Network installers need a pull-out drawer for a 19-inch, 1U fibre splice box. It joins one incoming single-mode cable of 24 fibres to LC sockets at the front, where patch cords plug in. The work is done in cramped equipment rooms, so the drawer must open from the front aisle and leave both hands free for the fibres. One damaged port must be changeable without disturbing the others. Some customers add a second cable later. A few bring thicker cables, or cables with connectors already fitted.

The housing exists. Its side walls are 435 mm apart. A guide 8 mm high projects 8 mm from each wall, centred 14 mm above the drawer's underside. Its front lugs stop the drawer when it is drawn out. They have 8.2 mm holes for holding it shut, 206 mm either side of centre and 23.5 mm above the underside. The housing keeps off dust, so the drawer need not be sealed.

Port openings follow the SC simplex footprint: 13.1 to 13.6 by 9.5 to 10 mm, with screws 18 mm apart. Other port layouts must be possible later without changing the rest. Installers use crimp splice protectors of 30 x 3 x 1.2 mm. Metal parts must be bonded, with a place for an M4 earth lug.

We are a telecom enclosure maker with cutting, forming, machining, welding and finishing shops. Our suppliers cover castings, extrusions, mouldings, rubber, turned parts, fasteners and fibre components.

| Item | Target or limit |
|---|---|
| Volume | 4,000 a year |
| Ports | 12 LC duplex, IEC 61754-20 |
| Splices | 24, with room for 48 |
| Height | 43.65 mm at most (IEC 60297, 1U) |
| Depth over everything | 310 mm at most |
| Mass without housing | 2.0 kg at most |
| Radius of stored fibre | 30 mm at least |
| Incoming cable | 7 to 12 mm, 50 N pull |
| Patch-cord pull | 40 N at any port; front gives 1 mm at most |
| Opening | no tools, 30 N per hand at most |
| Service temperature | -40 to 80 °C |
| Works cost | EUR 85 at most, fibre parts included |

The designer's answer:

Two numbers govern the layout: 43.65 mm of height and a 30 mm fibre radius. A fibre that turns back on itself needs a circle at least 60 mm across, so fibre has to be stored flat. Height is then left for stacking.

**Where 24 splices go**

One large cassette could hold all 24 splices. With 12 slots on each side of its centre, at the pitch I need, it would be about 128 mm wide, and every repair would open all 24 fibres. Two cassettes of 12 are better. Placed one behind the other they add 92 mm to the depth, which takes the drawer to about 395 mm against a limit of 310. Side by side they fit, but they need a second cover, nut and set of studs. I stack them.

Each cassette is 155 x 92 x 8 mm. The width comes from the coil: guide walls with an inner radius of 44.4 mm, plus a 1.6 mm wall on each side. Four cassettes make 32 mm. With 2.5 mm under them, a 1.5 mm cover and a 6 mm nut head, the top stands at 42 mm, so 48 splices fit.

The protectors stand on edge in a separate holder, six slots on each side of the centre, at 3 mm pitch. The first slot lies 21 mm from the centreline. The tightest turn comes from the opposite lane, 40.3 mm out, into that slot: (40.3 + 21) / 2 = 30.6 mm. The last rib ends at 38.3 mm and leaves a 6 mm lane along the wall.

The stack sits on an M5 x 30 weld stud, with two M4 studs to stop it turning. A plain nut would not reach the stud through four cassettes, because the stud's tip is then 3.5 mm below the cover's top. A longer stud would stand further out of a two-cassette stack. I give the finger nut a 10 mm shank that reaches down inside the bores, so 6.5 mm of thread engages with four cassettes. The price is that with two cassettes the nut travels 22.5 mm to come off, which is 28 turns.

**The front, and a tug on a patch cord**

The front could be folded up from the tray in one piece, which would save two screws and nuts. But other port layouts must not change the rest, so the front is a separate plate on two M4 screws.

The LC adapters stand upright at 34.5 mm pitch. That leaves 25.1 mm between bodies for fingers, against 21.5 mm if they lay flat. Their flanges sit behind the plate, so a pull on a cord is carried by the flange and not by the screws.

The screws are 410 mm apart. A flat 1 mm plate would bow by tens of millimetres under 40 N at the middle. I fold the long edges back, 10 mm at the top and 18 mm at the bottom. At a cut-out the section then has about 1,300 mm⁴, and it bends 40 x 410³ / (48 x 210,000 x 1,300) = 0.2 mm. Twist adds to that, and I estimate 0.45 mm in all, still to be tested. The lower lip lies under the tray's floor. A cord pulls above the screws and tips the plate forward, which presses the lip up against the floor.

**Tray and housing**

A moulded tray would need a large tool for 4,000 a year, and it could not carry the earth. Steel takes welded studs and bonds easily. At 1.5 mm the floor alone weighs 424 x 226 x 1.5 x 7.85e-6 = 1.13 kg. At 2 mm the floor gains 0.38 kg and the drawer passes 2.0 kg, so I stay at 1.5 mm DC01 and stiffen the sides with flanges 7.5 mm high.

The ends of the rear wall are forked. The upper prong rides on the housing's 8 mm guide, and the wall meets the lugs when the drawer is drawn out. Over the forks the tray is 433 mm wide. A lower prong cut from the same wall would grip the guide over only 1.5 mm, and at the stop the drawer would sag and have to be propped. The lower prong is therefore a runner, a steel bar of 5 x 5 mm welded inside each side flange, which reaches 55 mm back under the guide. Prong and runner leave a 9 mm gap, and its 1 mm of play lets the front drop 1 x 231 / 55 = 4 mm. The drawer's own 18 N act 125 mm in front of the forks. With 20 N of hands on the front as well, each runner's end carries (18 x 125 + 20 x 231) / 2 / 55 = 62.5 N. The bar stands free for 59 mm behind its side flange, so it sees 62.5 x 59 / (5³ / 6) = 177 MPa, under the 235 MPa of its steel.

The incoming cable goes through a bought PG16 gland, which suits 7 to 12 mm. There are two holes, so a second cable can follow. The locknut is 27 mm across flats. Its corners swing 15.6 mm about a hole 18 mm up, and clear the 1.5 mm floor by 0.9 mm. Their chamfer only just passes the inside of the bend, so the gland is held up in its hole while the nut turns. Slits round each hole let the field be broken out for a thicker cable. This weakens the wall, so I check the field as a tongue held only at its foot: 50 x 18 / (44 x 1.5² / 6) = 55 MPa, well under the yield of DC01. Two open U-slots, 23 mm wide, take a cable with fitted connectors from above, or a thicker one of up to 20 mm. A clamp screwed through the floor would stand out below, where only 1 mm is free. So an M4 stud is welded beside each slot, for a rubber-lined P-clip round the jacket. Customers with such cables are to get the clip in their size, with washer and nut, in the box; the model has only the studs so far.

To hold the drawer shut I use two bought push-pull nylon latches in the housing's 8.2 mm holes. Screws would be slower, and the knobs also serve as handles. A 3.5 mm pull frees each one.

**Making and buying**

The cost limit rules out dedicated press dies for the sheet parts. Tray and plate are punched on a turret, folded on a brake and powder coated. This asks for one thickness and one bend radius per part, relief cuts at the corners, and openings widened for the coat. The port cut-outs are punched 9.8 x 13.4 mm and end near 9.7 x 13.3.

The cassettes and cover are moulded in PC-ABS, which is tough and holds its shape. The splice holder is acetal because its leaves stay sprung for years. The nut is PA6, moulded and tapped. Wherever a tab or barb overhangs, a window lets the mould's steel through, so only the holes in the cassette's long walls need slides.

Adapters, dust plugs, latches, gland, fibre clips and fasteners are bought. So are the 24 pigtails, 2 m long, polished and tested. Polishing connectors ourselves would need equipment and skill that this volume does not repay. I estimate that 0.6 m or more of each pigtail lies in its cassette, enough to reach a splicer; this is to be tried.

**Assembly**

The studs and runners are welded to the tray and the clinch nuts pressed into the front tabs. Then the tray is coated, with threads, studs and contact lands masked. The earth stud gets its toothed washers and nut. The plate is screwed on, with toothed washers under the screw heads that bite its bare lands, and the latches snap in. Adapters go in from behind and are screwed from the front. Gland and clips follow. The lower cassette goes on its studs and takes its holder, then its twelve pigtails are plugged in and coiled. The upper one is done the same way. Cover, nut and dust plugs finish the job.

**Check against the brief**

- Volume: the chosen processes suit 4,000 a year, with no dedicated press dies; the shops' hours for it have still to be worked out.
- Ports: met, 12 duplex in the SC simplex footprint.
- Splices: met, 24 slots fitted and room for 48.
- Height: met, 42.8 mm bare. I allow 0.2 mm on each fold and 0.12 mm of coat on each face, which makes 42.8 + 0.4 + 0.24 = 43.44 mm at most. A plate of 43.5 mm would measure 43.74 mm under the same coat, above the limit even with perfect folds. Width is 433 mm between walls 435 mm apart.
- Depth: met, 303 mm from the runners' rear ends to the dust plugs' tabs.
- Mass: met by calculation, about 1.84 kg: tray 1.34, plate 0.21, runners 0.05, the rest about 0.24.
- Fibre radius: met on the pigtails' planned routes, 30.6 mm at the tightest. The incoming cable's fibres have no route in the model yet, so their bends must be laid out too. A fibre left lying against the holder would turn into the first slot at 29.7 mm, so the coil must be let out against the guide walls. The inner walls guard only 40° at each end, so a fibre pulled hard can still bend tighter. Before release the slots must move 0.4 mm outward, and a guard for the rest of the turn must be worked out; much longer inner walls would block the way into the first slots.
- Cable: the gland's range suits 7 to 12 mm and the wall carries 50 N. The grip on the jacket is to be tested, in the gland and in the P-clip. Thicker cables of up to 20 mm and those with fitted connectors are to be held by the P-clip beside their U-slot. A cable above 20 mm has a field to break out but no fixing: missed. A gland plate for that field has still to be worked out, and the model doesn't have it.
- Patch-cord pull: 0.45 mm estimated for the plate alone. The latches' give comes on top, and the sum of both is to be tested against the 1 mm.
- Opening: no tools, met. The 30 N is to be tested.
- Both hands free: met by calculation. At the stop the prongs bear on the guides from above and the runners from below, 55 mm further back, so the drawer stays up by itself with its front about 4 mm down. How steady it is under working hands is to be tested.
- Changing one port: met. Two screws and the pigtails' latches free one adapter.
- Temperature: to be tested on the complete drawer.
- Bonding: an M4 earth stud is provided; the contact resistance is to be tested.
- Cost: not costed, so the EUR 85 isn't shown; it needs suppliers' prices and our shops' times. Turret punching, bought fibre parts and one stud for every stack height serve it.

Some weak spots stay open. The latches' legs spread only 0.25 mm past the edge of the housing's holes, so whether they keep the drawer shut under a 40 N tug must be tested; if they slip, latches whose legs spread wider must replace them. The cable moves with the drawer and needs a slack loop behind the box; I have yet to ask the buyer whether there is room for it. The second gland hole and the U-slots stay open, which is acceptable only because the housing keeps off the dust.

design.py (build123d, millimetres) builds the pieces and their assembly, and ends with product, the parts list, where each made piece names the folder of its shop programs. Its other words: bodies: what moves as one, the first standing still; joins: how the copies of a body hold; joints: a tree, each at 0 in the pose drawn; after: joints that move first; holds_by: the pair that keeps a setting, or hand, or load; flexible: thin and springy; stops: copies that meet at the end of a range; cables: drawn only; order: each copy with the way it comes from, and how far; show: about six seconds of the product at work; stands: false if it is held, hung or bolted down; mounted: what a wall, door or bench holds; comes_out: pulls right out; beside: lies by the product; part_of: the larger machine; limbs: a latch, tab or flap that bends as part of its piece; yearly: how many are made in a year; spec: the ratings, loads, sizes and flows of such a product; tools: tool points with their payload. Part 1 of 2:

FILE: design.py
"""Drawer of a 19-inch 1U fibre splice box: 12 LC duplex ports, 24 pigtails, two splice cassettes."""

from math import cos, radians, sin, sqrt, tan

from build123d import *


# Steelwork. The tray's heights count from its underside.
TRAY_T, PLATE_T = 1.5, 1  # each is bent with an inside radius of its thickness
SETBACK = 2 * TRAY_T
WIDTH, DEPTH = 432, 230  # slides in the housing of an IEC 60297 1U box
SIDE_H, SIDE_FROM, SIDE_TO = 7.5, 4, 222
FLOOR_X, FLOOR_Y = WIDTH / 2 - 4, DEPTH - PLATE_T  # floor at the corner reliefs, and its front edge
WALL_H, WALL_X, FORK_X = 39, 207, 216.5
FORK_Z = (17.5, 22)  # upper prong, over the housing's guide
RUNNER, RUNNER_Y, RUNNER_TOP = 5, (-55, 60), 8.5  # square bar under the guide, welded inside each side flange
U_X, U_W, U_Z, U_R = 177.5, 23, 7, 2
GLAND_X, GLAND_Z, GLAND_HOLE = 127.5, 18, 23  # PG16, DIN 40430, with room for the powder
FIELD_X, FIELD_H, SLIT, SLIT_END = (102.5, 148), 34.5, 1.5, 4.5
BRIDGE, BRIDGE_X, BRIDGE_Z = 2, (112, 139), 23
TAB_X, TAB_H, RELIEF_W, RELIEF_Y = 198, 17, 2.5, 220
END_X, SCREW_Z, LATCH_Z = 206, 11, 23.5  # both heights count from the front plate's underside
SCREW_X = (TAB_X + FLOOR_X) / 2  # each clinch nut has 7 of sheet to the sides and the top of its tab
CLINCH_HOLE, SCREW_HOLE, LATCH_HOLE = 5.4, 5.4, 8.2
FLOOR_HOLE, FLOOR_HOLE_Y = 4.8, 208
CLAMP_X, CLAMP_Y = 194, 15  # stud for a cable clip beside each U-slot
EARTH_AT, TOOTHED_T = (-50, 14), 0.5  # stud for the lug of a bonding lead or cable armour
PLATE_H = 42.8  # leaves room for the folds' tolerance and the powder under the 43.65 of an IEC 60297 1U panel
PLATE_LIPS = (10, 18)  # the long one stiffens the plate against the patch cords; it lies under the floor
PORTS, PORT_PITCH = 12, 34.5
CUTOUT, EAR_PITCH, EAR_HOLE = (9.8, 13.4), 18, 2.6  # SC simplex footprint, with room for the powder

# LC adapter and plug, IEC 61754-20. Lengths count from the optical plane, heights from the fibre.
LC_PORT, LC_PITCH, LC_CATCH, LC_OFFSET = 4.69, 6.25, 9.9, 1
ADAPTER, ADAPTER_L, WEB = (9.4, 13), 12.8, 1
FLANGE_T, FLANGE_L, FLANGE_TIP, PILOT = 2.4, 22.6, 6.6, 1.85
ROOM_W, ROOM_H, LEDGE_H, KEY_W, NECK_W, EAR_WAY = 4.5, 4.7, 3.6, 3.45, 2.6, 8.3
BARREL_D, BARREL_L, LIP_D = 2.94, 4.1, 1.4
POCKET_D, POCKET_L = 1.8, 3.5  # the sleeve floats in it
SLEEVE_D, SLEEVE_L, FERRULE_D = 1.62, 6.8, 1.249
FRAME, NOSE, PLUG_L, BOOT_L = 4.47, LC_CATCH - 8.6, 14, 17
LEVER_ROOT, LEVER_RISE, LEVER_L, LEVER_T = 3, 9, 13, 0.8
STEM_L, STEM_PLAY, CRUSH, CAP_T = 11, 0.1, 0.15, 1.2  # dust plug

# Splice cassette, cover and holder
CASSETTE_L, CASSETTE_W, CASSETTE_H, CASSETTE_Y = 155, 92, 8, 101
END_W, STEP_X = 81, (49, 55)
BASE, RIM, COVER_T, LEAF = 1.3, 1.6, 1.5, 1.2
BLOCK_W, BLOCK_L = 36, 7.5
CHEEKS, CHEEK_L, CHEEK_ANGLE = ((60, -35), (71, -32)), 9, -50
COIL_X, COIL_R, COIL_ARC = 15, CASSETTE_W / 2 - RIM / 2, 35  # the coil springs out against the guide walls and the long walls
MANDREL_X, MANDREL_R, MANDREL_ARC = 8, 30, 20  # inner walls, which stop a fibre that is pulled
SIDE_TAB_X, COIL_TAB_ANGLE = 35, 25
PEG_AT, PEG_D, PEG_H = (72.5, 6.5), 2.4, 1.2  # key each cassette to the next one, or to the cover
CLASP_X, CLASP_W, CLASP_WINDOW = 72.8, 5.5, 2.5  # the cover's two clasps hang beside its windows
CLASP_T, CLASP_L, CLASP_BARB, CLASP_RAMP = 0.95, 7.4, 0.55, 35
CATCH_X, CATCH_DEPTH, CATCH_W = CLASP_X + 0.2, 5.7, 8  # the rib that each snaps under
GUIDE_X, HINGE_Y = 21, 39
WALL_HOLES, WALL_HOLE_D = (5, 15, 30, 40), 2.6
TIE_NOTCHES = ((20.5, CASSETTE_W / 2, 4.5), (61, END_W / 2, 3), (67, END_W / 2, 3))  # x, y, width
NOTCH_H = 2.2
POST_Y, HOOK_X, HOOK_T, HOOK_W, HOOK_H, BARB = 13.5, 1.9, 1, 3, 7.8, 0.3
BOSS_D, BOSS_BORE = 12, 8.5
SPLICES, PROTECTOR_T = 12, 1.2  # crimp protectors of 30 x 3 x 1.2
COMB_Y, COMB_PITCH, SPLICE_W, SPINE_W, SPINE_T, HOLDER_H = 21, 3, 1.4, 10, 1.5, 5.5
SPRING_T, SPRING_X, SPRING_BITE, NUB_R, NUB_H = 0.9, 13.3, 0.3, 0.65, 3.7  # each leaf presses with 1.4 N
EYE, EYE_H, EYE_PLAY = (7, 6.6), 4.65, 0.2
FLARE, FLARE_H, BARB_ROOM = 0.4, 0.7, 0.2  # each eye's mouth leads its post in, and its top passes the barbs with room to spare
RIB = COMB_PITCH - SPLICE_W
COMB_YS = [COMB_Y + i * COMB_PITCH for i in range(SPLICES // 2)]
COMB_EDGE = COMB_YS[-1] + SPLICE_W / 2 + RIB  # leaves a lane of 6 along each long wall
NUT_D, NUT_H, HUB_D, FLUTES = 20, 6, 10, 20
SHANK_D, SHANK_L = 8, 10  # the nut reaches down into the stack, so that the same stud clamps two to four cassettes
STUD_M, STUD_L, STUD_PITCH = 5, 30, 0.8
GUIDE_M, GUIDE_L = 4, 12  # studs that keep the stack from turning
DRAFT, FINE_DRAFT, SHUT_OFF = 1, 0.5, 3

# Fibre clips, latches, gland, papers
CLIP_L, CLIP_W, CLIP_BASE, PAD_T, PAD_R = 22, 14, 1.5, 1, 1
RING_D, RING_Z, ARM_T, ARM_W, ARM_L, ARM_LEAN = 11, 8.5, 1.2, 2.4, 8, 35
CLIPS = ((182, 104, -60), (76, 26, 180), (-80, 26, 180))  # x, y, heading of the fibres
SPARE_CLIPS, SPARE_TILT = ((362, 147, 143), (361, 117, 73), (370, 97, 85)), 15.5
LINER_T, LINER_TAB = 0.1, 3
LATCH_STROKE, LATCH_HEAD, LATCH_L = 3.5, 2, 9
BULB_R, RELIEF_R, CAM_Z, LATCH_STOP = 2.4, 2.9, -7.3, -1.5  # inside the grommet
GLAND_D, GLAND_AF, GLAND_H, GLAND_HEX, GLAND_NECK, GLAND_SEAL, GLAND_BORE = 22.5, 27, 28, 6.7, 22.8, 18.6, 14
REPORT, REPORTS = (84, 120, 0.2), ((288.5, 190), (294, 62.5))
FIBRE_D, FAN_Y, FAN_Z, FAN_RUN, FAN_END, ENTRY_Y = 0.9, 153, 7, 52, 120, 34
RIGHT_TURN = ((188, 70, -90), (138, 20, 180))  # x, y, heading; the loops keep a radius of 30 or more
LEFT_TURN = ((-146, 28, 180), (-204, 85, 90), (-146, 143, 0))

UP = (Align.CENTER, Align.CENTER, Align.MIN)
SIGNS = (1, -1)
QUARTERS = [(a, b) for a in SIGNS for b in SIGNS]
ENDS = [Rot(0, 0, 0), Rot(0, 0, 180)]
PORT_XS = [((PORTS - 1) / 2 - i) * PORT_PITCH for i in range(PORTS)]
FLOOR_Z = PLATE_T + TRAY_T  # the floor lies on the front plate's lower lip
COVER_Z = FLOOR_Z + 2 * CASSETTE_H

# Corners (x, z, radius) of the rear wall's right end and U-slot, and slits (x0, z0, x1, z1) round a gland field
WALL_END = [(WALL_X, FORK_Z[0], 4), (FORK_X, FORK_Z[0], 1.5), (FORK_X, FORK_Z[1], 1.5), (WALL_X, FORK_Z[1], 0.5), (WALL_X, WALL_H, 2.5)]
U_SLOT = [(U_X + U_W / 2, WALL_H, U_R), (U_X + U_W / 2, U_Z, 11), (U_X - U_W / 2, U_Z, 11), (U_X - U_W / 2, WALL_H, U_R)]
TOP_SLITS = [(FIELD_X[0] - SLIT / 2, BRIDGE_X[0] - BRIDGE / 2), (BRIDGE_X[0] + BRIDGE / 2, BRIDGE_X[1] - BRIDGE / 2),
             (BRIDGE_X[1] + BRIDGE / 2, FIELD_X[1] + SLIT / 2)]
SIDE_SLITS = [(FIELD_X[0], 0, FIELD_H), (FIELD_X[1], 0, BRIDGE_Z - BRIDGE / 2), (FIELD_X[1], BRIDGE_Z + BRIDGE / 2, FIELD_H)]


def slope(height, degrees):
    return height * tan(radians(degrees))


def mirrored(corners):
    """A whole outline from its right half."""
    return corners + [(-x, *rest) for x, *rest in reversed(corners)]


def outline(corners):
    """A sketch from corners (x, y) or (x, y, radius)."""
    with BuildSketch() as sketch:
        Polygon(*[c[:2] for c in corners], align=None)
        for x, y, radius in (c for c in corners if len(c) == 3):
            fillet(sketch.vertices().sort_by_distance((x, y, 0))[0], radius)
    return sketch.sketch


def turned(*profile):
    """A round part from its half section (r, z)."""
    with BuildPart() as part:
        with BuildSketch(Plane.XZ):
            add(outline(profile))
        revolve(axis=Axis.Z)
    return part.part


def frustum(low, high):
    """A drafted block between two rectangles (z, x0, x1, width)."""
    with BuildPart() as block:
        for z, x0, x1, width in (low, high):
            with BuildSketch(Plane.XY.offset(z)), Locations(((x0 + x1) / 2, 0)):
                Rectangle(abs(x1 - x0), width)
        loft(ruled=True)
    return block.part


def flange(length, height, t):
    """A bend along y with its upright leg; the outer faces lie on x = 0 and z = 0, the sheet comes from -x."""
    with BuildPart() as leg:
        with BuildSketch(Plane.XZ):
            with Locations((-2 * t, 2 * t)):
                Circle(2 * t)
                Circle(t, mode=Mode.SUBTRACT)
            Rectangle(2 * t, 2 * t, align=(Align.MAX, Align.MIN), mode=Mode.INTERSECT)
            if height > 2 * t:
                with Locations((0, 2 * t)):
                    Rectangle(t, height - 2 * t, align=(Align.MAX, Align.MIN))
        extrude(amount=length / 2, both=True)
    return leg.part


def make_tray():
    side, tangent = WIDTH / 2 - SETBACK, DEPTH - SETBACK
    with BuildPart() as tray:
        with BuildSketch():  # floor
            add(outline(mirrored([(FLOOR_X, SETBACK), (FLOOR_X, SIDE_FROM), (side, SIDE_FROM), (side, SIDE_TO), (FLOOR_X, SIDE_TO),
                                  (FLOOR_X, tangent), (TAB_X, tangent), (TAB_X, RELIEF_Y), (TAB_X - RELIEF_W, RELIEF_Y), (TAB_X - RELIEF_W, FLOOR_Y)])))
            with Locations(*[(s * END_X, FLOOR_HOLE_Y) for s in SIGNS]):
                Circle(FLOOR_HOLE / 2, mode=Mode.SUBTRACT)
        extrude(amount=TRAY_T)
        add(Rot(0, 0, -90) * flange(2 * WALL_X, SETBACK, TRAY_T))
        with BuildSketch(Plane.XZ):  # rear wall
            add(outline(mirrored([(WALL_X, SETBACK), *WALL_END, *U_SLOT])))
            with Locations(*[(s * GLAND_X, GLAND_Z) for s in SIGNS]):
                Circle(GLAND_HOLE / 2, mode=Mode.SUBTRACT)
        extrude(amount=-TRAY_T)
        with BuildSketch(Plane.XZ):  # slits round the break-out fields
            for s in SIGNS:
                for x0, x1 in TOP_SLITS:
                    with Locations((s * (x0 + x1) / 2, FIELD_H)):
                        Rectangle(x1 - x0, SLIT)
                for x, z0, z1 in SIDE_SLITS:
                    with Locations((s * x, (z0 + z1) / 2)):
                        Rectangle(SLIT, z1 - z0)
        extrude(amount=-SLIT_END, mode=Mode.SUBTRACT)
        for s in SIGNS:  # side flanges and front tabs
            add(Location((s * WIDTH / 2, (SIDE_FROM + SIDE_TO) / 2, 0), 90 - 90 * s) * flange(SIDE_TO - SIDE_FROM, SIDE_H, TRAY_T))
            add(Location((s * SCREW_X, DEPTH, 0), 90) * flange(FLOOR_X - TAB_X, TAB_H, TRAY_T))
        with BuildSketch(Plane.XZ.offset(-DEPTH)), Locations(*[(s * SCREW_X, SCREW_Z - PLATE_T) for s in SIGNS]):
            Circle(CLINCH_HOLE / 2)
        extrude(amount=TRAY_T, mode=Mode.SUBTRACT)
    return tray.part


def make_runner():
    """Bears on the guide's underside behind the rear wall, so that the drawer stays up when it is drawn out."""
    with BuildPart() as runner:
        Box(RUNNER, RUNNER_Y[1] - RUNNER_Y[0], RUNNER)
    return runner.part


def make_front_plate():
    """Lies on its face, lips up; y = 0 is the middle of its height."""
    with BuildPart() as plate:
        with BuildSketch():
            Rectangle(WIDTH, PLATE_H - 4 * PLATE_T)
            with GridLocations(PORT_PITCH, 0, PORTS, 1):
                Rectangle(*CUTOUT, mode=Mode.SUBTRACT)
            with GridLocations(PORT_PITCH, EAR_PITCH, PORTS, 2):
                Circle(EAR_HOLE / 2, mode=Mode.SUBTRACT)
            for x, z, d in ((SCREW_X, SCREW_Z, SCREW_HOLE), (END_X, LATCH_Z, LATCH_HOLE)):
                with Locations(*[(s * x, z - PLATE_H / 2) for s in SIGNS]):
                    Circle(d / 2, mode=Mode.SUBTRACT)
        extrude(amount=PLATE_T)
        for s, lip in zip(SIGNS, PLATE_LIPS):
            add(Location((0, s * PLATE_H / 2, 0), 90 * s) * flange(WIDTH, lip, PLATE_T))
    return plate.part


CASSETTE_EDGE = mirrored([(STEP_X[0], -CASSETTE_W / 2), (STEP_X[1], -END_W / 2), (CASSETTE_L / 2, -END_W / 2),
                          (CASSETTE_L / 2, END_W / 2), (STEP_X[1], END_W / 2), (STEP_X[0], CASSETTE_W / 2)])
ROOT = RIM - 0.2  # a tab begins so far from the outside of its wall
# Tabs that keep the fibres down: root, length, width
TABS = ([(Location((a * SIDE_TAB_X, b * (CASSETTE_W / 2 - ROOT), 0), -90 * b), 14, 6) for a, b in QUARTERS]
        + [(end * Location((CASSETTE_L / 2 - ROOT, 0, 0), 180), 8, 16) for end in ENDS]
        + [(end * Location((COIL_X, 0, 0), COIL_TAB_ANGLE * s) * Location((COIL_R + RIM / 2 - ROOT, 0, 0), 180), 10, 6) for end in ENDS for s in SIGNS]
        + [(end * Pos(MANDREL_X + MANDREL_R + RIM / 4, 0), 15, 6) for end in ENDS])
HOOKS = [Location((a * HOOK_X, b * POST_Y, 0), 90 - 90 * a) for a, b in QUARTERS]
HOOK_Z = BASE + EYE_H + BARB_ROOM
NOTCHES = [(Location((a * x, b * y, 0), -90 * b), w) for x, y, w in TIE_NOTCHES for a, b in QUARTERS if (a, b) != (1, -1) or x < STEP_X[0]]
WALL_HOLE_PLACES = [(s * x, CASSETTE_H / 2) for x in WALL_HOLES for s in SIGNS]


def cassette_hollows():
    """What opens to the underside: a window under each tab and barb, the lower tie notches, room for the studs' flanges."""
    def window(x0, x1, width, height, root_draft=FINE_DRAFT):
        grow = slope(height, SHUT_OFF)
        return frustum((0, x0 - slope(height, root_draft), x1 + grow, width + 2 * grow), (height, x0, x1, width))

    with BuildPart() as hollows:
        add([place * window(0, length + 0.5, width + 0.4, CASSETTE_H - LEAF) for place, length, width in TABS])
        add([place * window(-0.06, 1.5, HOOK_W + 0.4, HOOK_Z, SHUT_OFF) for place in HOOKS])
        add([place * window(0, 3.5, width, NOTCH_H) for place, width in NOTCHES])
        with GridLocations(2 * GUIDE_X, 0, 2, 1):
            Cone(3.35, 3.3, 1.6, align=UP)
    return hollows.part


def cassette_body():
    """The cassette without the holes in its long walls."""
    with BuildPart() as body:
        with BuildSketch():
            add(outline(CASSETTE_EDGE))
        extrude(amount=BASE, taper=DRAFT)
        with BuildSketch():  # rim, open to the fibres at all four corners
            edge = add(outline(CASSETTE_EDGE))
            offset(edge, -RIM, kind=Kind.INTERSECTION, mode=Mode.SUBTRACT)
            Rectangle(CASSETTE_L, END_W - 2 * RIM, mode=Mode.SUBTRACT)
            with Locations((STEP_X[0], 0)):
                Rectangle(CASSETTE_L, CASSETTE_W, align=(Align.MIN, Align.MAX), mode=Mode.SUBTRACT)
            with GridLocations(CASSETTE_L - BLOCK_L, 0, 2, 1):  # end blocks
                Rectangle(BLOCK_L, BLOCK_W)
            Rectangle(CASSETTE_L - 2 * RIM, BLOCK_W - 2 * RIM, mode=Mode.SUBTRACT)
            with Locations(*CHEEKS):  # cheeks of the angled entry
                Rectangle(CHEEK_L, RIM, rotation=CHEEK_ANGLE)
            for x, radius, angle in ((COIL_X, COIL_R, COIL_ARC), (MANDREL_X, MANDREL_R, MANDREL_ARC)):  # guide walls
                for s in SIGNS:
                    with BuildLine(mode=Mode.PRIVATE) as arc:
                        CenterArc((s * x, 0), radius, 90 - 90 * s - angle, 2 * angle)
                    SlotArc(arc.line.edge(), RIM)
        extrude(amount=CASSETTE_H, taper=DRAFT)
        lean = slope(CASSETTE_H, DRAFT)
        for x, outside, bore in ((0, BOSS_D, BOSS_BORE), (GUIDE_X, 9.4, 5), (-GUIDE_X, 9.4, 5)):  # bosses round the studs
            with Locations((x, 0)):
                Cone(outside / 2, outside / 2 - lean, CASSETTE_H, align=UP)
                Cone(bore / 2, bore / 2 + lean, CASSETTE_H, align=UP, mode=Mode.SUBTRACT)
        with BuildSketch(Plane.XY.offset(CASSETTE_H)):
            for place, length, width in TABS:
                add(place * outline([(-0.6, -width / 2), (length, -width / 2, 2.5), (length, width / 2, 2.5), (-0.6, width / 2)]))
        extrude(amount=-LEAF)
        with Locations((0, 0, CASSETTE_H)), GridLocations(2 * PEG_AT[0], 2 * PEG_AT[1], 2, 2):
            Cone(PEG_D / 2, PEG_D / 2 - 0.2, PEG_H, align=UP)
        with BuildPart(mode=Mode.PRIVATE) as hook:  # half of a split post that grips an eye of the splice holder
            add(frustum((0, -HOOK_T - slope(HOOK_H, SHUT_OFF), 0, HOOK_W), (HOOK_H, -HOOK_T, -0.08, HOOK_W - 0.15)))
            with BuildSketch(Plane.XZ):
                Polygon((-0.3, HOOK_Z), (BARB, HOOK_Z), (BARB, HOOK_Z + 0.3), (-0.3, HOOK_H), align=None)
            extrude(amount=HOOK_W / 2 - 0.1, both=True)
        add([place * hook.part for place in HOOKS])
        add(cassette_hollows(), mode=Mode.SUBTRACT)
        mouth = CATCH_X - slope(CATCH_DEPTH, FINE_DRAFT)
        with Locations(*ENDS):  # under each end tab a rib for the cover's clasp, and the way down to it
            add(frustum((CASSETTE_H - CATCH_DEPTH, CATCH_X, CATCH_X + LEAF, CATCH_W), (CASSETTE_H - LEAF, mouth, CATCH_X + LEAF + 0.1, CATCH_W + 0.2)))
            add(frustum((CASSETTE_H - LEAF, mouth - 2.2, mouth, CLASP_W + 1), (CASSETTE_H, mouth - 2.3, mouth + 0.1, CLASP_W + 1.2)), mode=Mode.SUBTRACT)
        add([place * frustum((CASSETTE_H - NOTCH_H, -1, 3, w), (CASSETTE_H, -1, 3, w + 0.2)) for place, w in NOTCHES], mode=Mode.SUBTRACT)
    return body.part


def make_cassette():
    with BuildPart() as cassette:
        add(cassette_body())
        for s in SIGNS:
            with BuildSketch(Plane.XZ.offset(s * CASSETTE_W / 2)), Locations(*WALL_HOLE_PLACES):
                Circle(WALL_HOLE_D / 2)
            extrude(amount=-s * RIM, mode=Mode.SUBTRACT)
    return cassette.part


# Section (x, z) of a clasp. Both sides of its barb slope, so that the cover presses on and pulls off by hand.
LEAN, RIDGE = slope(CATCH_DEPTH, FINE_DRAFT), -CATCH_DEPTH - (CLASP_X + CLASP_BARB - CATCH_X) / slope(1, CLASP_RAMP)
CLASP = [(CLASP_X, 0), (CLASP_X + LEAN, 0.2 - CATCH_DEPTH), (CLASP_X + CLASP_BARB, RIDGE), (CLASP_X - 0.05, -CLASP_L),
         (CLASP_X - CLASP_T + 2 * LEAN, -CLASP_L), (CLASP_X - CLASP_T, 0)]


def at_clasps(section):
    """A section (x, z) at both ends of the cover, as wide as a clasp and tapering downward."""
    foot = CLASP_W - 2 * slope(CLASP_L + COVER_T, SHUT_OFF)
    with BuildPart() as pair:
        with BuildSketch(Plane.XZ):
            add(outline(section))
        extrude(amount=CLASP_W, both=True)
        add(frustum((-CLASP_L, 0, CASSETTE_L, foot), (COVER_T, 0, CASSETTE_L, CLASP_W)), mode=Mode.INTERSECT)
        mirror(about=Plane.YZ)
    return pair.part

def cover_windows():
    """The steel that reaches through the cover and forms the upper side of each barb."""
    far = CLASP_X + CLASP_WINDOW
    return at_clasps([(CLASP_X - slope(COVER_T, FINE_DRAFT), COVER_T), *CLASP[:3], (far - 0.5, RIDGE), (far, COVER_T)])


def make_cover():
    with BuildPart() as cover:
        with BuildSketch():
            add(outline(CASSETTE_EDGE))
        extrude(amount=COVER_T, taper=DRAFT)
        with BuildSketch():
            Circle(BOSS_BORE / 2)
            with GridLocations(2 * GUIDE_X, 0, 2, 1):
                Circle(2)
            with Locations(*[(a * x, b * HINGE_Y) for x in WALL_HOLES[2:] for a, b in QUARTERS]):  # hinge holes
                Circle(WALL_HOLE_D / 2)
            with GridLocations(2 * PEG_AT[0], 2 * PEG_AT[1], 2, 2):
                Circle(PEG_D / 2 + 0.3)
        extrude(amount=COVER_T, mode=Mode.SUBTRACT)
        add(cover_windows(), mode=Mode.SUBTRACT)
        add(at_clasps(CLASP))
    return cover.part

def holder_eyes():
    """The holes that snap over the split posts, whose halves stay sprung against them."""
    x, width, grow = HOOK_X - 0.1, HOOK_W + 2 * EYE_PLAY, slope(EYE_H, FINE_DRAFT)
    with BuildPart() as eyes:
        with GridLocations(0, 2 * POST_Y, 1, 2):
            add(frustum((0, -x - grow, x + grow, width + 2 * grow), (EYE_H, -x, x, width)))
            add(frustum((0, -x - FLARE, x + FLARE, width + 2 * FLARE), (FLARE_H, -x, x, width)))
    return eyes.part


def make_splice_holder():
    # Two combs on a spine. Each rib runs out in two leaves, which press a protector against the rib before
    ribs = [y + COMB_PITCH / 2 for y in (COMB_Y - COMB_PITCH, *COMB_YS)]
    nubs = [(a * SPRING_X, b * (y - SPLICE_W / 2 + PROTECTOR_T - SPRING_BITE + NUB_R)) for y in COMB_YS for a, b in QUARTERS]
    with BuildPart() as holder:
        with BuildSketch():
            Rectangle(SPINE_W - 0.4, 2 * ribs[-1])
            RectangleRounded(BOSS_D + 8, 2 * POST_Y + EYE[1], 4)
            Circle(BOSS_D / 2 + 0.5, mode=Mode.SUBTRACT)
        extrude(amount=SPINE_T, taper=FINE_DRAFT)
        with BuildSketch():
            with Locations(*[(0, s * y) for y in ribs for s in SIGNS]):
                Rectangle(SPINE_W, RIB)
            with Locations(*[(0, s * (y + (SPLICE_W + SPRING_T) / 2)) for y in COMB_YS for s in SIGNS]):
                Rectangle(2 * SPRING_X + 2, SPRING_T)
        extrude(amount=HOLDER_H, taper=FINE_DRAFT)
        with Locations(*nubs):  # coned at the top to lead the protector in
            add(turned((0, 0), (NUB_R, 0), (NUB_R - slope(NUB_H, FINE_DRAFT), NUB_H), (0, HOLDER_H)))
        with BuildSketch(), GridLocations(0, 2 * POST_Y, 1, 2):
            RectangleRounded(EYE[0], EYE[1] - 0.4, 1)
        extrude(amount=EYE_H, taper=DRAFT)
        add(holder_eyes(), mode=Mode.SUBTRACT)
    return holder.part


def nut_hollow():
    # The cored underside
    with BuildPart() as hollow:
        with BuildSketch(Plane.XZ):
            Polygon((HUB_D / 2, 0), (NUT_D / 2 - 2.2, 0), (NUT_D / 2 - 2.3, NUT_H - 2), (HUB_D / 2 + 0.1, NUT_H - 2), align=None)
        revolve(axis=Axis.Z)
    return hollow.part


def make_finger_nut(tapped=True):
    with BuildPart() as nut:
        Cone(NUT_D / 2, NUT_D / 2 - slope(NUT_H, DRAFT), NUT_H, align=UP)
        fillet(nut.edges().filter_by(GeomType.CIRCLE).filter_by(lambda e: e.center().Z > 1), 0.6)
        with PolarLocations(NUT_D / 2 + 0.5, FLUTES, start_angle=180 / FLUTES):
            Cone(1, 1 + slope(NUT_H, DRAFT), NUT_H, align=UP, mode=Mode.SUBTRACT)
        add(nut_hollow(), mode=Mode.SUBTRACT)
        add(turned((0, 0), (SHANK_D / 2, 0), (SHANK_D / 2 - 0.1, 0.5 - SHANK_L), (SHANK_D / 2 - 0.5, -SHANK_L), (0, -SHANK_L)))
        core = (STUD_M - STUD_PITCH) / 2 - 0.05  # cored from both ends, under the tap drill's size
        bore = ((STUD_M / 2, -SHANK_L), (STUD_M / 2, NUT_H)) if tapped else ((core, -SHANK_L), (core - 0.1, 0), (core, NUT_H))
        add(turned((0, -SHANK_L), *bore, (0, NUT_H)), mode=Mode.SUBTRACT)
    return nut.part


# Bought parts

def hexagon(flats, z, height):
    r = 0.578 * flats
    with BuildPart() as part:
        add(turned((0, z), (r - 0.5, z), (r, z + 0.5), (r, z + height - 1.3), (r - 1.3, z + height), (0, z + height)))
        with BuildSketch(Plane.XY.offset(z)):
            RegularPolygon(flats / 2, 6, major_radius=False)
        extrude(amount=height, mode=Mode.INTERSECT)
    return part.part


def make_screw(d, length, head_d, head_h, point):
    with BuildPart() as screw:
        add(turned((0, -length), (0.3 * d, -length), (d / 2, point - length), (d / 2, 0), (head_d / 2, 0), (head_d / 2, head_h, 0.5 * head_h), (0, head_h)))
        with Locations((0, 0, head_h)):  # cross recess
            for angle in (0, 90):
                Box(0.55 * head_d, 0.12 * head_d, head_h, rotation=(0, 0, angle), mode=Mode.SUBTRACT)
    return screw.part


def make_clinch_nut():
    return turned((2, -0.9), (CLINCH_HOLE / 2, -0.9), (CLINCH_HOLE / 2, 0), (3.95, 0), (3.95, 2), (2, 2))


def make_weld_stud(d, length):
    """ISO 13918 PT."""
    r = d / 2
    return turned((0, 0), (r + 0.75, 0), (r + 0.75, 0.75), (r + 0.5, 1), (r - 0.25, 1), (r - 0.25, 2), (r, 2), (r, length - 0.5), (r - 0.5, length), (0, length))


def make_toothed_washer():
    """DIN 6798 A, pressed flat."""
    with BuildPart() as washer:
        with BuildSketch():
            Circle(4)
            Circle(4.3 / 2, mode=Mode.SUBTRACT)
            with PolarLocations(4, 11):
                Rectangle(1.6, 0.4, mode=Mode.SUBTRACT)
        extrude(amount=TOOTHED_T)
    return washer.part


def make_earth_nut():
    with BuildPart() as nut:
        with BuildSketch():
            RegularPolygon(7 / 2, 6, major_radius=False)
            Circle(GUIDE_M / 2, mode=Mode.SUBTRACT)
        extrude(amount=3.2)
    return nut.part


LC_AXES = [(LC_OFFSET, s * LC_PITCH / 2) for s in SIGNS]


def make_adapter():
    """Two LC ports to each side of the optical plane z = 0, latches toward -x. It comes closed round its sleeves."""
    ear = [(FLANGE_TIP / 2, -FLANGE_L / 2, 1.5), (ADAPTER[0] / 2, -ADAPTER[1] / 2), (ADAPTER[0] / 2, ADAPTER[1] / 2), (FLANGE_TIP / 2, FLANGE_L / 2, 1.5)]
    ways = ((WEB, LEDGE_H, KEY_W), (EAR_WAY, LEDGE_H, ROOM_W), (LC_CATCH, ROOM_H, NECK_W))  # for the latch's arm, its ears and its neck
    with BuildPart() as adapter:
        with BuildSketch():
            add(outline(mirrored(ear)))
            with GridLocations(0, EAR_PITCH, 1, 2):
                Circle(PILOT / 2, mode=Mode.SUBTRACT)
        extrude(amount=FLANGE_T)
        with BuildSketch():
            RectangleRounded(*ADAPTER, 0.5)
        extrude(amount=ADAPTER_L)
        with BuildSketch(Plane.XY.offset(WEB)), Locations(*LC_AXES):
            Rectangle(LC_PORT, LC_PORT)
        extrude(amount=ADAPTER_L, mode=Mode.SUBTRACT)
        with Locations(*LC_AXES):
            add([frustum((z, -height, 0, width), (ADAPTER_L, -height, 0, width)) for z, height, width in ways], mode=Mode.SUBTRACT)
            add(frustum((WEB, -ROOM_H, -LEDGE_H, ROOM_W), (LC_CATCH, -ROOM_H, -LEDGE_H, ROOM_W)), mode=Mode.SUBTRACT)  # ends at the catch
            Cylinder(BARREL_D / 2, BARREL_L, align=UP)
            Cylinder(LIP_D / 2, BARREL_L, align=UP, mode=Mode.SUBTRACT)
            Cylinder(POCKET_D / 2, POCKET_L, align=UP, mode=Mode.SUBTRACT)
        mirror(about=Plane.XY)
    return adapter.part


def make_dust_plug():
    # The cap covers the adapter's whole mouth, and two hollow stems go over the sleeves' barrels
    with BuildPart() as plug:
        with BuildSketch():
            RectangleRounded(*ADAPTER, 0.5)
        extrude(amount=CAP_T)
        Box(1.3, 10, CAP_T + 6, align=UP)  # finger tab
        with BuildSketch(), Locations(*LC_AXES):
            RectangleRounded(LC_PORT - STEM_PLAY, LC_PORT - STEM_PLAY, 0.8)
            Circle(BARREL_D / 2, mode=Mode.SUBTRACT)
        extrude(amount=-STEM_L)
        chamfer(plug.edges().group_by(Axis.Z)[0], 0.3)
        with Locations(*[(x, y, -4) for x, y in LC_AXES]), GridLocations(0, LC_PORT + 2 * CRUSH - 1, 1, 2):
            add(turned((0, 0), (0.25, 0), (0.5, 1), (0.5, 3), (0, 3)))  # crush ribs with a lead-in
    return plug.part


def make_sleeve():
    with BuildPart() as sleeve:
        Cylinder(SLEEVE_D / 2, SLEEVE_L)
        Cylinder(FERRULE_D / 2, SLEEVE_L, mode=Mode.SUBTRACT)
        Box(SLEEVE_D, 0.2, SLEEVE_L, align=(Align.MIN, Align.CENTER, Align.CENTER), mode=Mode.SUBTRACT)
    return sleeve.part


def make_plug():
    """LC frame with its latch toward -x; the ears stand behind the adapter's catch."""
    def lever(z0, z1):
        (a, z0), (b, z1) = [(-FRAME / 2 - slope(z - LEVER_ROOT, LEVER_RISE), z) for z in (z0, z1)]
        return outline([(a, z0), (b, z1), (b - LEVER_T, z1), (a - LEVER_T, z0)])

    with BuildPart() as plug:
        with BuildSketch(Plane.XY.offset(NOSE)):
            RectangleRounded(FRAME, FRAME, 0.4)
        extrude(amount=PLUG_L - NOSE)
        with BuildSketch(Plane.XZ):
            add(lever(NOSE + 0.5, LEVER_ROOT + LEVER_L))
        extrude(amount=NECK_W / 2 - 0.15, both=True)
        with BuildSketch(Plane.XZ):
            add(lever(LC_CATCH - 1, LC_CATCH))
        extrude(amount=4.3 / 2, both=True)
        Cylinder(3.1 / 2, 5, align=UP, mode=Mode.SUBTRACT)
        Cylinder(FERRULE_D / 2, 7, align=UP, mode=Mode.SUBTRACT)
    return plug.part


def make_ferrule():
    tip = LC_CATCH - 10.4
    return turned((0, tip), (0.4, tip), (FERRULE_D / 2, tip + 0.4), (FERRULE_D / 2, 7), (0, 7))


def make_boot():
    with BuildPart() as boot:
        with BuildSketch(Plane.XY.offset(PLUG_L)):
            RectangleRounded(FRAME, FRAME, 0.8)
        extrude(amount=5)
        with Locations((0, 0, PLUG_L + 5)):
            Cone(2.1, 1.2, BOOT_L - 5, align=UP)
    return boot.part


def make_latch_grommet():
    """Four legs, spread as they lock in the housing; z = 0 is the plate's face."""
    r, grip = LATCH_HOLE / 2 - 0.15, PLATE_T + 0.3
    with BuildPart() as grommet:
        add(turned((2.1, LATCH_HEAD), (5, LATCH_HEAD), (5.5, 0), (r, 0), (r, -grip), (r + 0.5, -grip), (r, -grip - 1.5), (r, -4), (r + 0.4, -6),
                   (r - 0.3, -LATCH_L), (BULB_R, -LATCH_L), (BULB_R, CAM_Z), (RELIEF_R, CAM_Z + 1), (RELIEF_R, LATCH_STOP), (2.1, LATCH_STOP)))
        with Locations((0, 0, -LATCH_L)):
            for angle in (45, 135):
                Box(12, 1, LATCH_L - 0.3, rotation=(0, 0, angle), align=UP, mode=Mode.SUBTRACT)
    return grommet.part


def make_latch_plunger():
    shoulder, bulb = LATCH_STOP - LATCH_STROKE, BULB_R + 0.02
    return turned((0, -10), (1.5, -10), (bulb, -LATCH_L), (bulb, shoulder), (2, shoulder), (2, LATCH_HEAD), (4, LATCH_HEAD), (4, 5), (3, 7),
                  (3, 10), (6.5, 12.5), (6.5, 16, 1.5), (0, 16))


def make_gland_body():
    r, bore = GLAND_D / 2, GLAND_BORE / 2 + 0.4
    with BuildPart() as body:
        add(hexagon(GLAND_AF, 1, GLAND_HEX - 1))
        add(turned((0, -9), (r - 0.7, -9), (r, -8.3), (r, 1.5), (GLAND_NECK / 2, 1.5), (GLAND_NECK / 2, 18.5), (0, 18.5)))
        add(turned((0, -9), (bore, -9), (bore, GLAND_HEX), (GLAND_SEAL / 2, GLAND_HEX), (GLAND_SEAL / 2, 19), (0, 19)), mode=Mode.SUBTRACT)
    return body.part


def make_gland_washer():
    return turned((GLAND_D / 2, 0), (GLAND_AF / 2, 0), (GLAND_AF / 2, 1), (GLAND_D / 2, 1))


def make_gland_seal():
    r = GLAND_BORE / 2
    return turned((r - 1, GLAND_HEX), (GLAND_SEAL / 2, GLAND_HEX), (GLAND_SEAL / 2, 19.5), (r + 0.7, 26), (r + 0.7, GLAND_H - 0.5), (r - 1, GLAND_H - 0.5))


def make_gland_cap():
    low, mouth = GLAND_HEX + 2, GLAND_BORE / 2 + 0.7
    with BuildPart() as cap:
        with BuildSketch(Plane.XY.offset(low)):  # grip ribs, trimmed to the spanner size
            with PolarLocations(GLAND_AF / 2 - 1, 18):
                Rectangle(3, 1.8)
            RegularPolygon(GLAND_AF / 2, 6, major_radius=False, mode=Mode.INTERSECT)
        extrude(amount=13)
        add(turned((0, low), (12.5, low), (12.5, GLAND_H, 3.5), (0, GLAND_H)))
        add(turned((0, low), (GLAND_NECK / 2, low), (GLAND_NECK / 2, 19), (GLAND_SEAL / 2, 19.5), (mouth, 26), (mouth, GLAND_H), (0, GLAND_H)), mode=Mode.SUBTRACT)
    return cap.part


def make_gland_locknut():
    # As narrow as the body's hexagon, so that its corners turn clear of the floor
    with BuildPart() as nut:
        add(hexagon(GLAND_AF, TRAY_T, 6), rotation=(180, 0, 0))
        Cylinder(GLAND_D / 2, GLAND_H, mode=Mode.SUBTRACT)
    return nut.part


def make_fibre_clip():
    """A ring on a foot; the fibres run along z, and the two horns are twisted over each other to shut it."""
    neck = (0.5 + ARM_T / 2, RING_Z + RING_D / 2 + ARM_T / 2)
    tip = (neck[0] + ARM_L * sin(radians(ARM_LEAN)), neck[1] + ARM_L * cos(radians(ARM_LEAN)))
    with BuildPart() as clip:
        with BuildSketch():
            Rectangle(CLIP_L, CLIP_BASE, align=(Align.CENTER, Align.MIN))
        extrude(amount=CLIP_W / 2, both=True, taper=FINE_DRAFT)
        with BuildSketch():
            with Locations((0, RING_Z - RING_D / 2)):
                Rectangle(3, RING_Z - RING_D / 2 - CLIP_BASE / 2, align=(Align.CENTER, Align.MAX))
            with Locations((0, RING_Z)):
                Circle(RING_D / 2 + ARM_T)
                Circle(RING_D / 2, mode=Mode.SUBTRACT)
                Rectangle(2 * neck[0], RING_D, align=(Align.CENTER, Align.MIN), mode=Mode.SUBTRACT)
            for s in SIGNS:
                SlotCenterPoint((s * (neck[0] + tip[0]) / 2, (neck[1] + tip[1]) / 2), (s * tip[0], tip[1]), ARM_T + 0.1)
                with Locations((s * tip[0], tip[1])):
                    Circle(ARM_T)
        extrude(amount=ARM_W / 2, both=True)
    return clip.part


def make_foam_pad():
    with BuildPart() as pad:
        with BuildSketch():
            RectangleRounded(CLIP_L, CLIP_W, PAD_R)
        extrude(amount=PAD_T)
    return pad.part


def make_liner():
    """Covers the pad of a spare clip, and stands out at one end to be peeled off."""
    with BuildPart() as liner:
        with BuildSketch(), Locations((LINER_TAB / 2, 0)):
            RectangleRounded(CLIP_L + LINER_TAB, CLIP_W, PAD_R)
        extrude(amount=-LINER_T)
    return liner.part


def make_report():
    with BuildPart() as sheet:
        Box(*REPORT, align=UP)
    return sheet.part


# Places

FORWARD, BACKWARD = Rot(-90, 0, 0), Rot(90, 0, 0)  # a part's z to the rack's front (+y) or rear
FACE_Y, OPTICAL_Y = DEPTH + PLATE_T, DEPTH - FLANGE_T
ADAPTERS = [Pos(x, OPTICAL_Y, PLATE_H / 2) for x in PORT_XS]
PLUGS = [a * BACKWARD * Pos(axis) for a in ADAPTERS for axis in LC_AXES]
LATCHES = [Pos(s * END_X, FACE_Y, LATCH_Z) * FORWARD for s in SIGNS]
CASSETTES = [Pos(0, CASSETTE_Y, FLOOR_Z + i * CASSETTE_H) for i in range(2)]
GLAND = Pos(-GLAND_X, 0, PLATE_T + GLAND_Z) * BACKWARD
LYING = Rot(-90 - SPARE_TILT, 0, 0) * Pos(0, -CLIP_W / 2, -PAD_T - CLIP_BASE)
SPARES = [Location((x, y, 0), turn) * pose for (x, y, turn), pose in zip(SPARE_CLIPS, (LYING, Pos(0, 0, LINER_T), LYING * Rot(0, 0, 180)))]
PADS = [Location((x, y, FLOOR_Z), heading + 90) for x, y, heading in CLIPS] + SPARES
PLATE_SCREWS = [Pos(s * SCREW_X, FACE_Y, SCREW_Z) * FORWARD for s in SIGNS]
EARTH = Pos(*EARTH_AT, FLOOR_Z)
COLOURS = ("#d8322c", "#1f9c74", "#2a55a8", "#e0d22a", "#f2f2f2", "#8a8a8a", "#6e4436", "#7d4aa8", "#52d0c4", "#1c1c1c", "#ee6a2c", "#f0a0b8")


def fibre(n):
    """Pigtail n: from its boot once round the drawer, into its cassette, round the coil's track and to the mouth of its own slot."""
    def station(x, y, z, heading, side=0, body="drawer"):
        c, s = cos(radians(heading)), sin(radians(heading))
        return [body, [x - side * s, y + side * c, z], [c, s, 0]]

    def half_turn(s, y0, y1):
        """Clockwise round the cassette's right (s = 1) or left end, from y0 on one side to y1 on the other."""
        return [(s * COIL_X, s * y0, 90 - 90 * s), (s * (COIL_X + (y0 + y1) / 2), s * (y0 - y1) / 2, -90 * s), (s * COIL_X, -s * y1, 90 + 90 * s)]

    side, up = [0.58 * sqrt(n + 0.5) * f(radians(137.5 * n)) for f in (cos, sin)]  # its place in the round bundle
    boot = (PLUGS[n] * Pos(0, 0, PLUG_L + BOOT_L)).position
    way = [station(*boot, -90)]
    if boot.X + FAN_RUN < FAN_END:
        way += [station(x, FAN_Y, FAN_Z + up, 0, 1.5 * side) for x in (boot.X + FAN_RUN, FAN_END)]
    way += [station(x, y, FLOOR_Z + PAD_T + RING_Z + up, heading, side) for x, y, heading in (CLIPS[0], *RIGHT_TURN, *CLIPS[1:], *LEFT_TURN)]

    # What is left of the 2 m, stripped of its buffer, lies in further turns on the same track
    level, slot = divmod(n, SPLICES)
    (comb, place), (row, layer) = divmod(slot, len(COMB_YS)), divmod(slot, 4)
    outer = COIL_R - RIM / 2 - FIBRE_D * (row + 0.6)
    inner = outer - 3 * FIBRE_D
    inside = [(-CASSETTE_L / 2, ENTRY_Y - row * FIBRE_D, 0), (-COIL_X, outer, 0), *half_turn(1, outer, outer), *half_turn(-1, outer, inner)]
    inside += half_turn(1, inner, inner) + half_turn(-1, inner, COMB_YS[place]) if comb else half_turn(1, inner, COMB_YS[place])
    z = FLOOR_Z + level * CASSETTE_H + BASE + SPINE_T + layer * FIBRE_D
    way += [station(x, CASSETTE_Y + y, z, heading, body=("drawer", "upper cassette")[level]) for x, y, heading in inside]
    return {"d": FIBRE_D, "finish": COLOURS[slot] + " plastic", "through": way}


if __name__ == "__main__":
    adapter, sleeve, plug, ferrule, boot, dust_plug = make_adapter(), make_sleeve(), make_plug(), make_ferrule(), make_boot(), make_dust_plug()
    cassette, holder, clip, pad = make_cassette(), make_splice_holder(), make_fibre_clip(), make_foam_pad()
    plate_screw, adapter_screw = make_screw(4, 6, 8, 3.1, 0.5), make_screw(2.2, 6, 3.9, 1.5, 0.3)

    assembly = Compound(children=[
        Pos(0, 0, PLATE_T) * make_tray(),  # Tray-1
        *[Pos(s * (WIDTH / 2 - TRAY_T - RUNNER / 2), sum(RUNNER_Y) / 2, PLATE_T + RUNNER_TOP - RUNNER / 2) * make_runner() for s in SIGNS],  # Runner
        Pos(0, FACE_Y, PLATE_H / 2) * BACKWARD * make_front_plate(),  # Front plate-1
        *[Pos(s * SCREW_X, DEPTH - TRAY_T, SCREW_Z) * BACKWARD * make_clinch_nut() for s in SIGNS],  # Clinch nut
        *[place * Pos(0, 0, TOOTHED_T) * plate_screw for place in PLATE_SCREWS],  # Plate screw
        *[place * make_toothed_washer() for place in (*PLATE_SCREWS, EARTH * Pos(0, 0, 1), EARTH * Pos(0, 0, 1 + TOOTHED_T))],  # Toothed washer
        EARTH * make_weld_stud(GUIDE_M, GUIDE_L),  # Earth stud-1
        EARTH * Pos(0, 0, 1 + 2 * TOOTHED_T) * make_earth_nut(),  # Earth nut-1
        *[place * make_latch_grommet() for place in LATCHES],  # Latch grommet
        *[place * make_latch_plunger() for place in LATCHES],  # Latch plunger
        *[place * FORWARD * adapter for place in ADAPTERS],  # Adapter
        *[place * sleeve for place in PLUGS],  # Split sleeve
        *[Pos(x, FACE_Y, (PLATE_H + s * EAR_PITCH) / 2) * FORWARD * adapter_screw for x in PORT_XS for s in SIGNS],  # Adapter screw
        *[place * FORWARD * Pos(0, 0, ADAPTER_L) * dust_plug for place in ADAPTERS],  # Dust plug
        *[place * plug for place in PLUGS],  # Pigtail plug
        *[place * ferrule for place in PLUGS],  # Pigtail ferrule
        *[place * boot for place in PLUGS],  # Pigtail boot
        CASSETTES[0] * make_weld_stud(STUD_M, STUD_L),  # Centre stud-1
        *[CASSETTES[0] * Pos(s * GUIDE_X, 0) * make_weld_stud(GUIDE_M, GUIDE_L) for s in SIGNS],  # Guide stud
        *[Pos(s * CLAMP_X, CLAMP_Y, FLOOR_Z) * make_weld_stud(GUIDE_M, GUIDE_L) for s in SIGNS],  # Clamp stud
        *[place * cassette for place in CASSETTES],  # Cassette
        *[place * Pos(0, 0, BASE) * holder for place in CASSETTES],  # Splice holder
        Pos(0, CASSETTE_Y, COVER_Z) * make_cover(),  # Cover-1
        Pos(0, CASSETTE_Y, COVER_Z + COVER_T) * make_finger_nut(),  # Finger nut-1
        *[place * pad for place in PADS],  # Foam pad
        *[place * Pos(0, 0, PAD_T) * BACKWARD * clip for place in PADS],  # Fibre clip
        *[place * make_liner() for place in SPARES],  # Pad liner
        GLAND * make_gland_body(),  # Gland body-1
        GLAND * make_gland_washer(),  # Gland washer-1
        GLAND * make_gland_seal(),  # Gland seal-1
        GLAND * make_gland_cap(),  # Gland cap-1
        GLAND * make_gland_locknut(),  # Gland locknut-1
        *[Pos(x, y, 0) * make_report() for x, y in REPORTS],  # Test report
    ])


def copies(name, first, last):
    return [f"{name}-{i}" for i in range(first, last + 1)]


def thread(male, d, pitch, z0, z1):
    return [{"male": male, "d": d, "pitch": pitch, "from": [0, 0, z0], "to": [0, 0, z1]}]


def put(names, way, travel):
    return {"put": names, "from": way, "travel": travel}


def loaded_cassette(k):
    """A cassette goes on the studs and takes its holder; its pigtails are plugged in and coiled before the next one covers it."""
    pigtails = [[f"Pigtail {part}-{i + 1}" for part in ("plug", "ferrule", "boot")] for i in range((k - 1) * SPLICES, k * SPLICES)]
    return [put([f"Cassette-{k}"], ABOVE, 45), put([f"Splice holder-{k}"], ABOVE, 45), *[put(parts, REAR, 20) for parts in pigtails]]


ABOVE, FRONT, REAR = [0, 0, 1], [0, 1, 0], [0, -1, 0]
FIBRES = 2 * PORTS

SPARE_PARTS = [[f"Fibre clip-{len(CLIPS) + i}", f"Foam pad-{len(CLIPS) + i}", f"Pad liner-{i}"] for i in range(1, len(SPARES) + 1)]
STUDS = ["Centre stud-1", "Earth stud-1", *copies("Guide stud", 1, 2), *copies("Clamp stud", 1, 2)]
RUNNERS = copies("Runner", 1, 2)
PIGTAIL = "LC/UPC pigtail OS2 9/125, 0.9 mm x 2 m, sprung ferrule"
LATCH = "push-pull panel latch 8 mm, nylon push pin in a split grommet"
PG16 = "dome gland PG16 with reducing EPDM seal, 7 to 12 mm, nylon, IP68, -40 to 100 C"
LC_DUPLEX = "LC duplex adapter, single-mode, SC simplex footprint with screw flange, zirconia sleeves"
TWIST_CLIP = "self-adhesive twist-lock cable clip 11 mm, nylon, on foam tape with liner"
M4_STUD = {"bought": "weld stud M4 x 12, ISO 13918 PT, steel 4.8, copper plated", "material": "mild steel S235", "finish": "copper", "grams": 1.04}
GREY, CREAM, BLUE, LIGHT = "#cdcecb paint", "#e6dfcf plastic", "#1f6fb2 plastic", "#dcdcda plastic"
CASSETTE_LIFT, COVER_LIFT, NUT_LIFT, UNCAP, CLASP_BEND = 24, 36, 48, 35, 5
NUT_OFF = 360 * NUT_LIFT / STUD_PITCH
UNCLASPED = {"right clasp": CLASP_BEND, "left clasp": CLASP_BEND}  # their barbs cam them back as the cover is pulled

product = {
    "name": "19-inch 1U fibre splice drawer, 12 LC duplex",
    "yearly": 4000,
    "part_of": "19-inch 1U splice box housing",
    "pieces": {
        "Tray": {"folder": "tray", "material": "steel DC01", "finish": GREY},
        "Front plate": {"folder": "front_plate", "material": "steel DC01", "finish": GREY},
        "Cassette": {"folder": "cassette", "material": "PC-ABS", "finish": CREAM},
        "Cover": {"folder": "cover", "material": "PC-ABS", "finish": CREAM},
        "Splice holder": {"folder": "splice_holder", "material": "acetal (POM)", "finish": "black plastic"},
        "Finger nut": {"folder": "finger_nut", "material": "PA6", "finish": "white plastic", "threads": thread(False, STUD_M, STUD_PITCH, -SHANK_L, NUT_H)},
        "Clinch nut": {"bought": "CLINCH M4"},
        "Plate screw": {"bought": "ISO7045 M4x6"},
        "Toothed washer": {"bought": "serrated lock washer DIN 6798 A 4.3", "material": "spring steel", "finish": "zinc steel", "grams": 0.12},
        "Earth stud": {**M4_STUD, "threads": thread(True, GUIDE_M, 0.7, 2, GUIDE_L)},
        "Earth nut": {"bought": "ISO4032 M4"},
        "Adapter screw": {"bought": "thread-forming screw for plastics 2.2 x 6, pan head, cross recess, blunt", "material": "bolt steel 23MnB4",
                          "finish": "zinc steel", "grams": 0.25, "threads": thread(True, 2.2, -0.98, 0, -6)},
        "Centre stud": {"bought": "weld stud M5 x 30, ISO 13918 PT, steel 4.8, copper plated", "material": "mild steel S235", "finish": "copper",
                        "grams": 3.85, "threads": thread(True, STUD_M, STUD_PITCH, 2, STUD_L)},
        "Guide stud": M4_STUD,
        "Clamp stud": M4_STUD,
        "Runner": {"bought": "bright square steel bar 5 x 5, cut to 115", "material": "mild steel S235", "finish": GREY, "grams": 22.6},
        "Adapter": {"bought": LC_DUPLEX, "material": "PBT-GF30", "finish": BLUE, "grams": 3.1},
        "Split sleeve": {"bought": LC_DUPLEX, "material": "ceramic", "finish": "white ceramic", "grams": 0.03},
        "Dust plug": {"bought": "LC duplex dust plug", "material": "LDPE", "finish": "black plastic", "grams": 0.45, "flexible": True},
        "Pigtail plug": {"bought": PIGTAIL, "material": "PC", "finish": BLUE, "grams": 2.2},
        "Pigtail ferrule": {"bought": PIGTAIL, "material": "ceramic", "finish": "white ceramic", "grams": 0.05},
        "Pigtail boot": {"bought": PIGTAIL, "material": "TPE", "finish": "white plastic", "grams": 0.2},
        "Latch grommet": {"bought": LATCH, "material": "PA6", "finish": "black plastic", "grams": 0.4, "flexible": True},
        "Latch plunger": {"bought": LATCH, "material": "PA6", "finish": "black plastic", "grams": 1.3},
        "Gland body": {"bought": PG16, "material": "PA6", "finish": LIGHT, "grams": 8.3, "threads": thread(True, GLAND_D, 1.41, 1, -9)},
        "Gland washer": {"bought": PG16, "material": "rubber EPDM", "finish": LIGHT, "grams": 0.2},
        "Gland seal": {"bought": PG16, "material": "rubber EPDM", "finish": "black rubber", "grams": 2.3},
        "Gland cap": {"bought": PG16, "material": "PA6", "finish": LIGHT, "grams": 5.2},
        "Gland locknut": {"bought": PG16, "material": "PA6", "finish": LIGHT, "grams": 1.6, "threads": thread(False, GLAND_D, 1.41, -TRAY_T, -TRAY_T - 6)},
        "Fibre clip": {"bought": TWIST_CLIP, "material": "PA6", "finish": "#e8e6de plastic", "grams": 0.75},
        "Foam pad": {"bought": TWIST_CLIP, "material": "foam", "finish": "#d8d2c0 foam", "grams": 0.05},
        "Pad liner": {"bought": TWIST_CLIP, "material": "card", "finish": "#cdb92e paper", "grams": 0.03},
        "Test report": {"bought": "pigtail test report, paper 84 x 120", "material": "card", "finish": "#cfcdd2 paper", "grams": 1.5},
    },
    "bodies": {
        "drawer": ["Tray-1"],
        "right plunger": ["Latch plunger-1"],
        "left plunger": ["Latch plunger-2"],
        "nut": ["Finger nut-1"],
        "cover": ["Cover-1"],
        "upper cassette": ["Cassette-2", "Splice holder-2"],
        "dust plug": [f"Dust plug-{PORTS}"],
    },
    "joins": [
        *[[part, "Tray-1", "weld"] for part in (*STUDS, *RUNNERS)],
        *[[nut, "Tray-1", "press"] for nut in copies("Clinch nut", 1, 2)],
        *[[grommet, "Front plate-1", "snap"] for grommet in copies("Latch grommet", 1, 2)],
        *[[f"Dust plug-{i}", f"Adapter-{i}", "press"] for i in range(1, PORTS)],
        # Each pigtail plug comes out again once its lever is pressed
        *[[f"Pigtail plug-{i}", f"Adapter-{(i + 1) // 2}", "snap"] for i in range(1, FIBRES + 1)],
        *[[f"Splice holder-{i}", f"Cassette-{i}", "snap"] for i in (1, 2)],
        *[[pad, "Tray-1", "glue"] for pad in copies("Foam pad", 1, len(CLIPS))],
    ],
    "joints": [
        *[{"name": f"{hand} latch", "type": "slide", "on": "drawer", "moves": f"{hand} plunger", "at": place.position, "axis": FRONT,
           "range": [0, LATCH_STROKE], "holds_by": [f"Latch plunger-{i}", f"Latch grommet-{i}"]} for i, hand, place in zip((1, 2), ("right", "left"), LATCHES)],
        {"name": "nut", "type": "screw", "on": "drawer", "moves": "nut", "at": [0, CASSETTE_Y, COVER_Z], "axis": ABOVE, "pitch": STUD_PITCH,
         "range": [0, NUT_OFF], "comes_out": True},
        # The nut clamps the stack; once it is off, the cover is pulled off its clasps. The lower cassette lifts off too
        {"name": "cover", "type": "slide", "on": "drawer", "moves": "cover", "at": [0, CASSETTE_Y, COVER_Z], "axis": ABOVE, "range": [0, COVER_LIFT],
         "comes_out": True, "holds_by": "hand", "after": {"nut": NUT_OFF, **UNCLASPED}},
        {"name": "cassette", "type": "slide", "on": "drawer", "moves": "upper cassette", "at": CASSETTES[1].position, "axis": ABOVE,
         "range": [0, CASSETTE_LIFT], "comes_out": True, "holds_by": "hand", "after": {"nut": NUT_OFF, **UNCLASPED, "cover": COVER_LIFT}},
        {"name": "uncap", "type": "slide", "on": "drawer", "moves": "dust plug", "at": ADAPTERS[-1].position, "axis": FRONT, "range": [0, UNCAP],
         "comes_out": True, "holds_by": [f"Dust plug-{PORTS}", f"Adapter-{PORTS}"]},
    ],
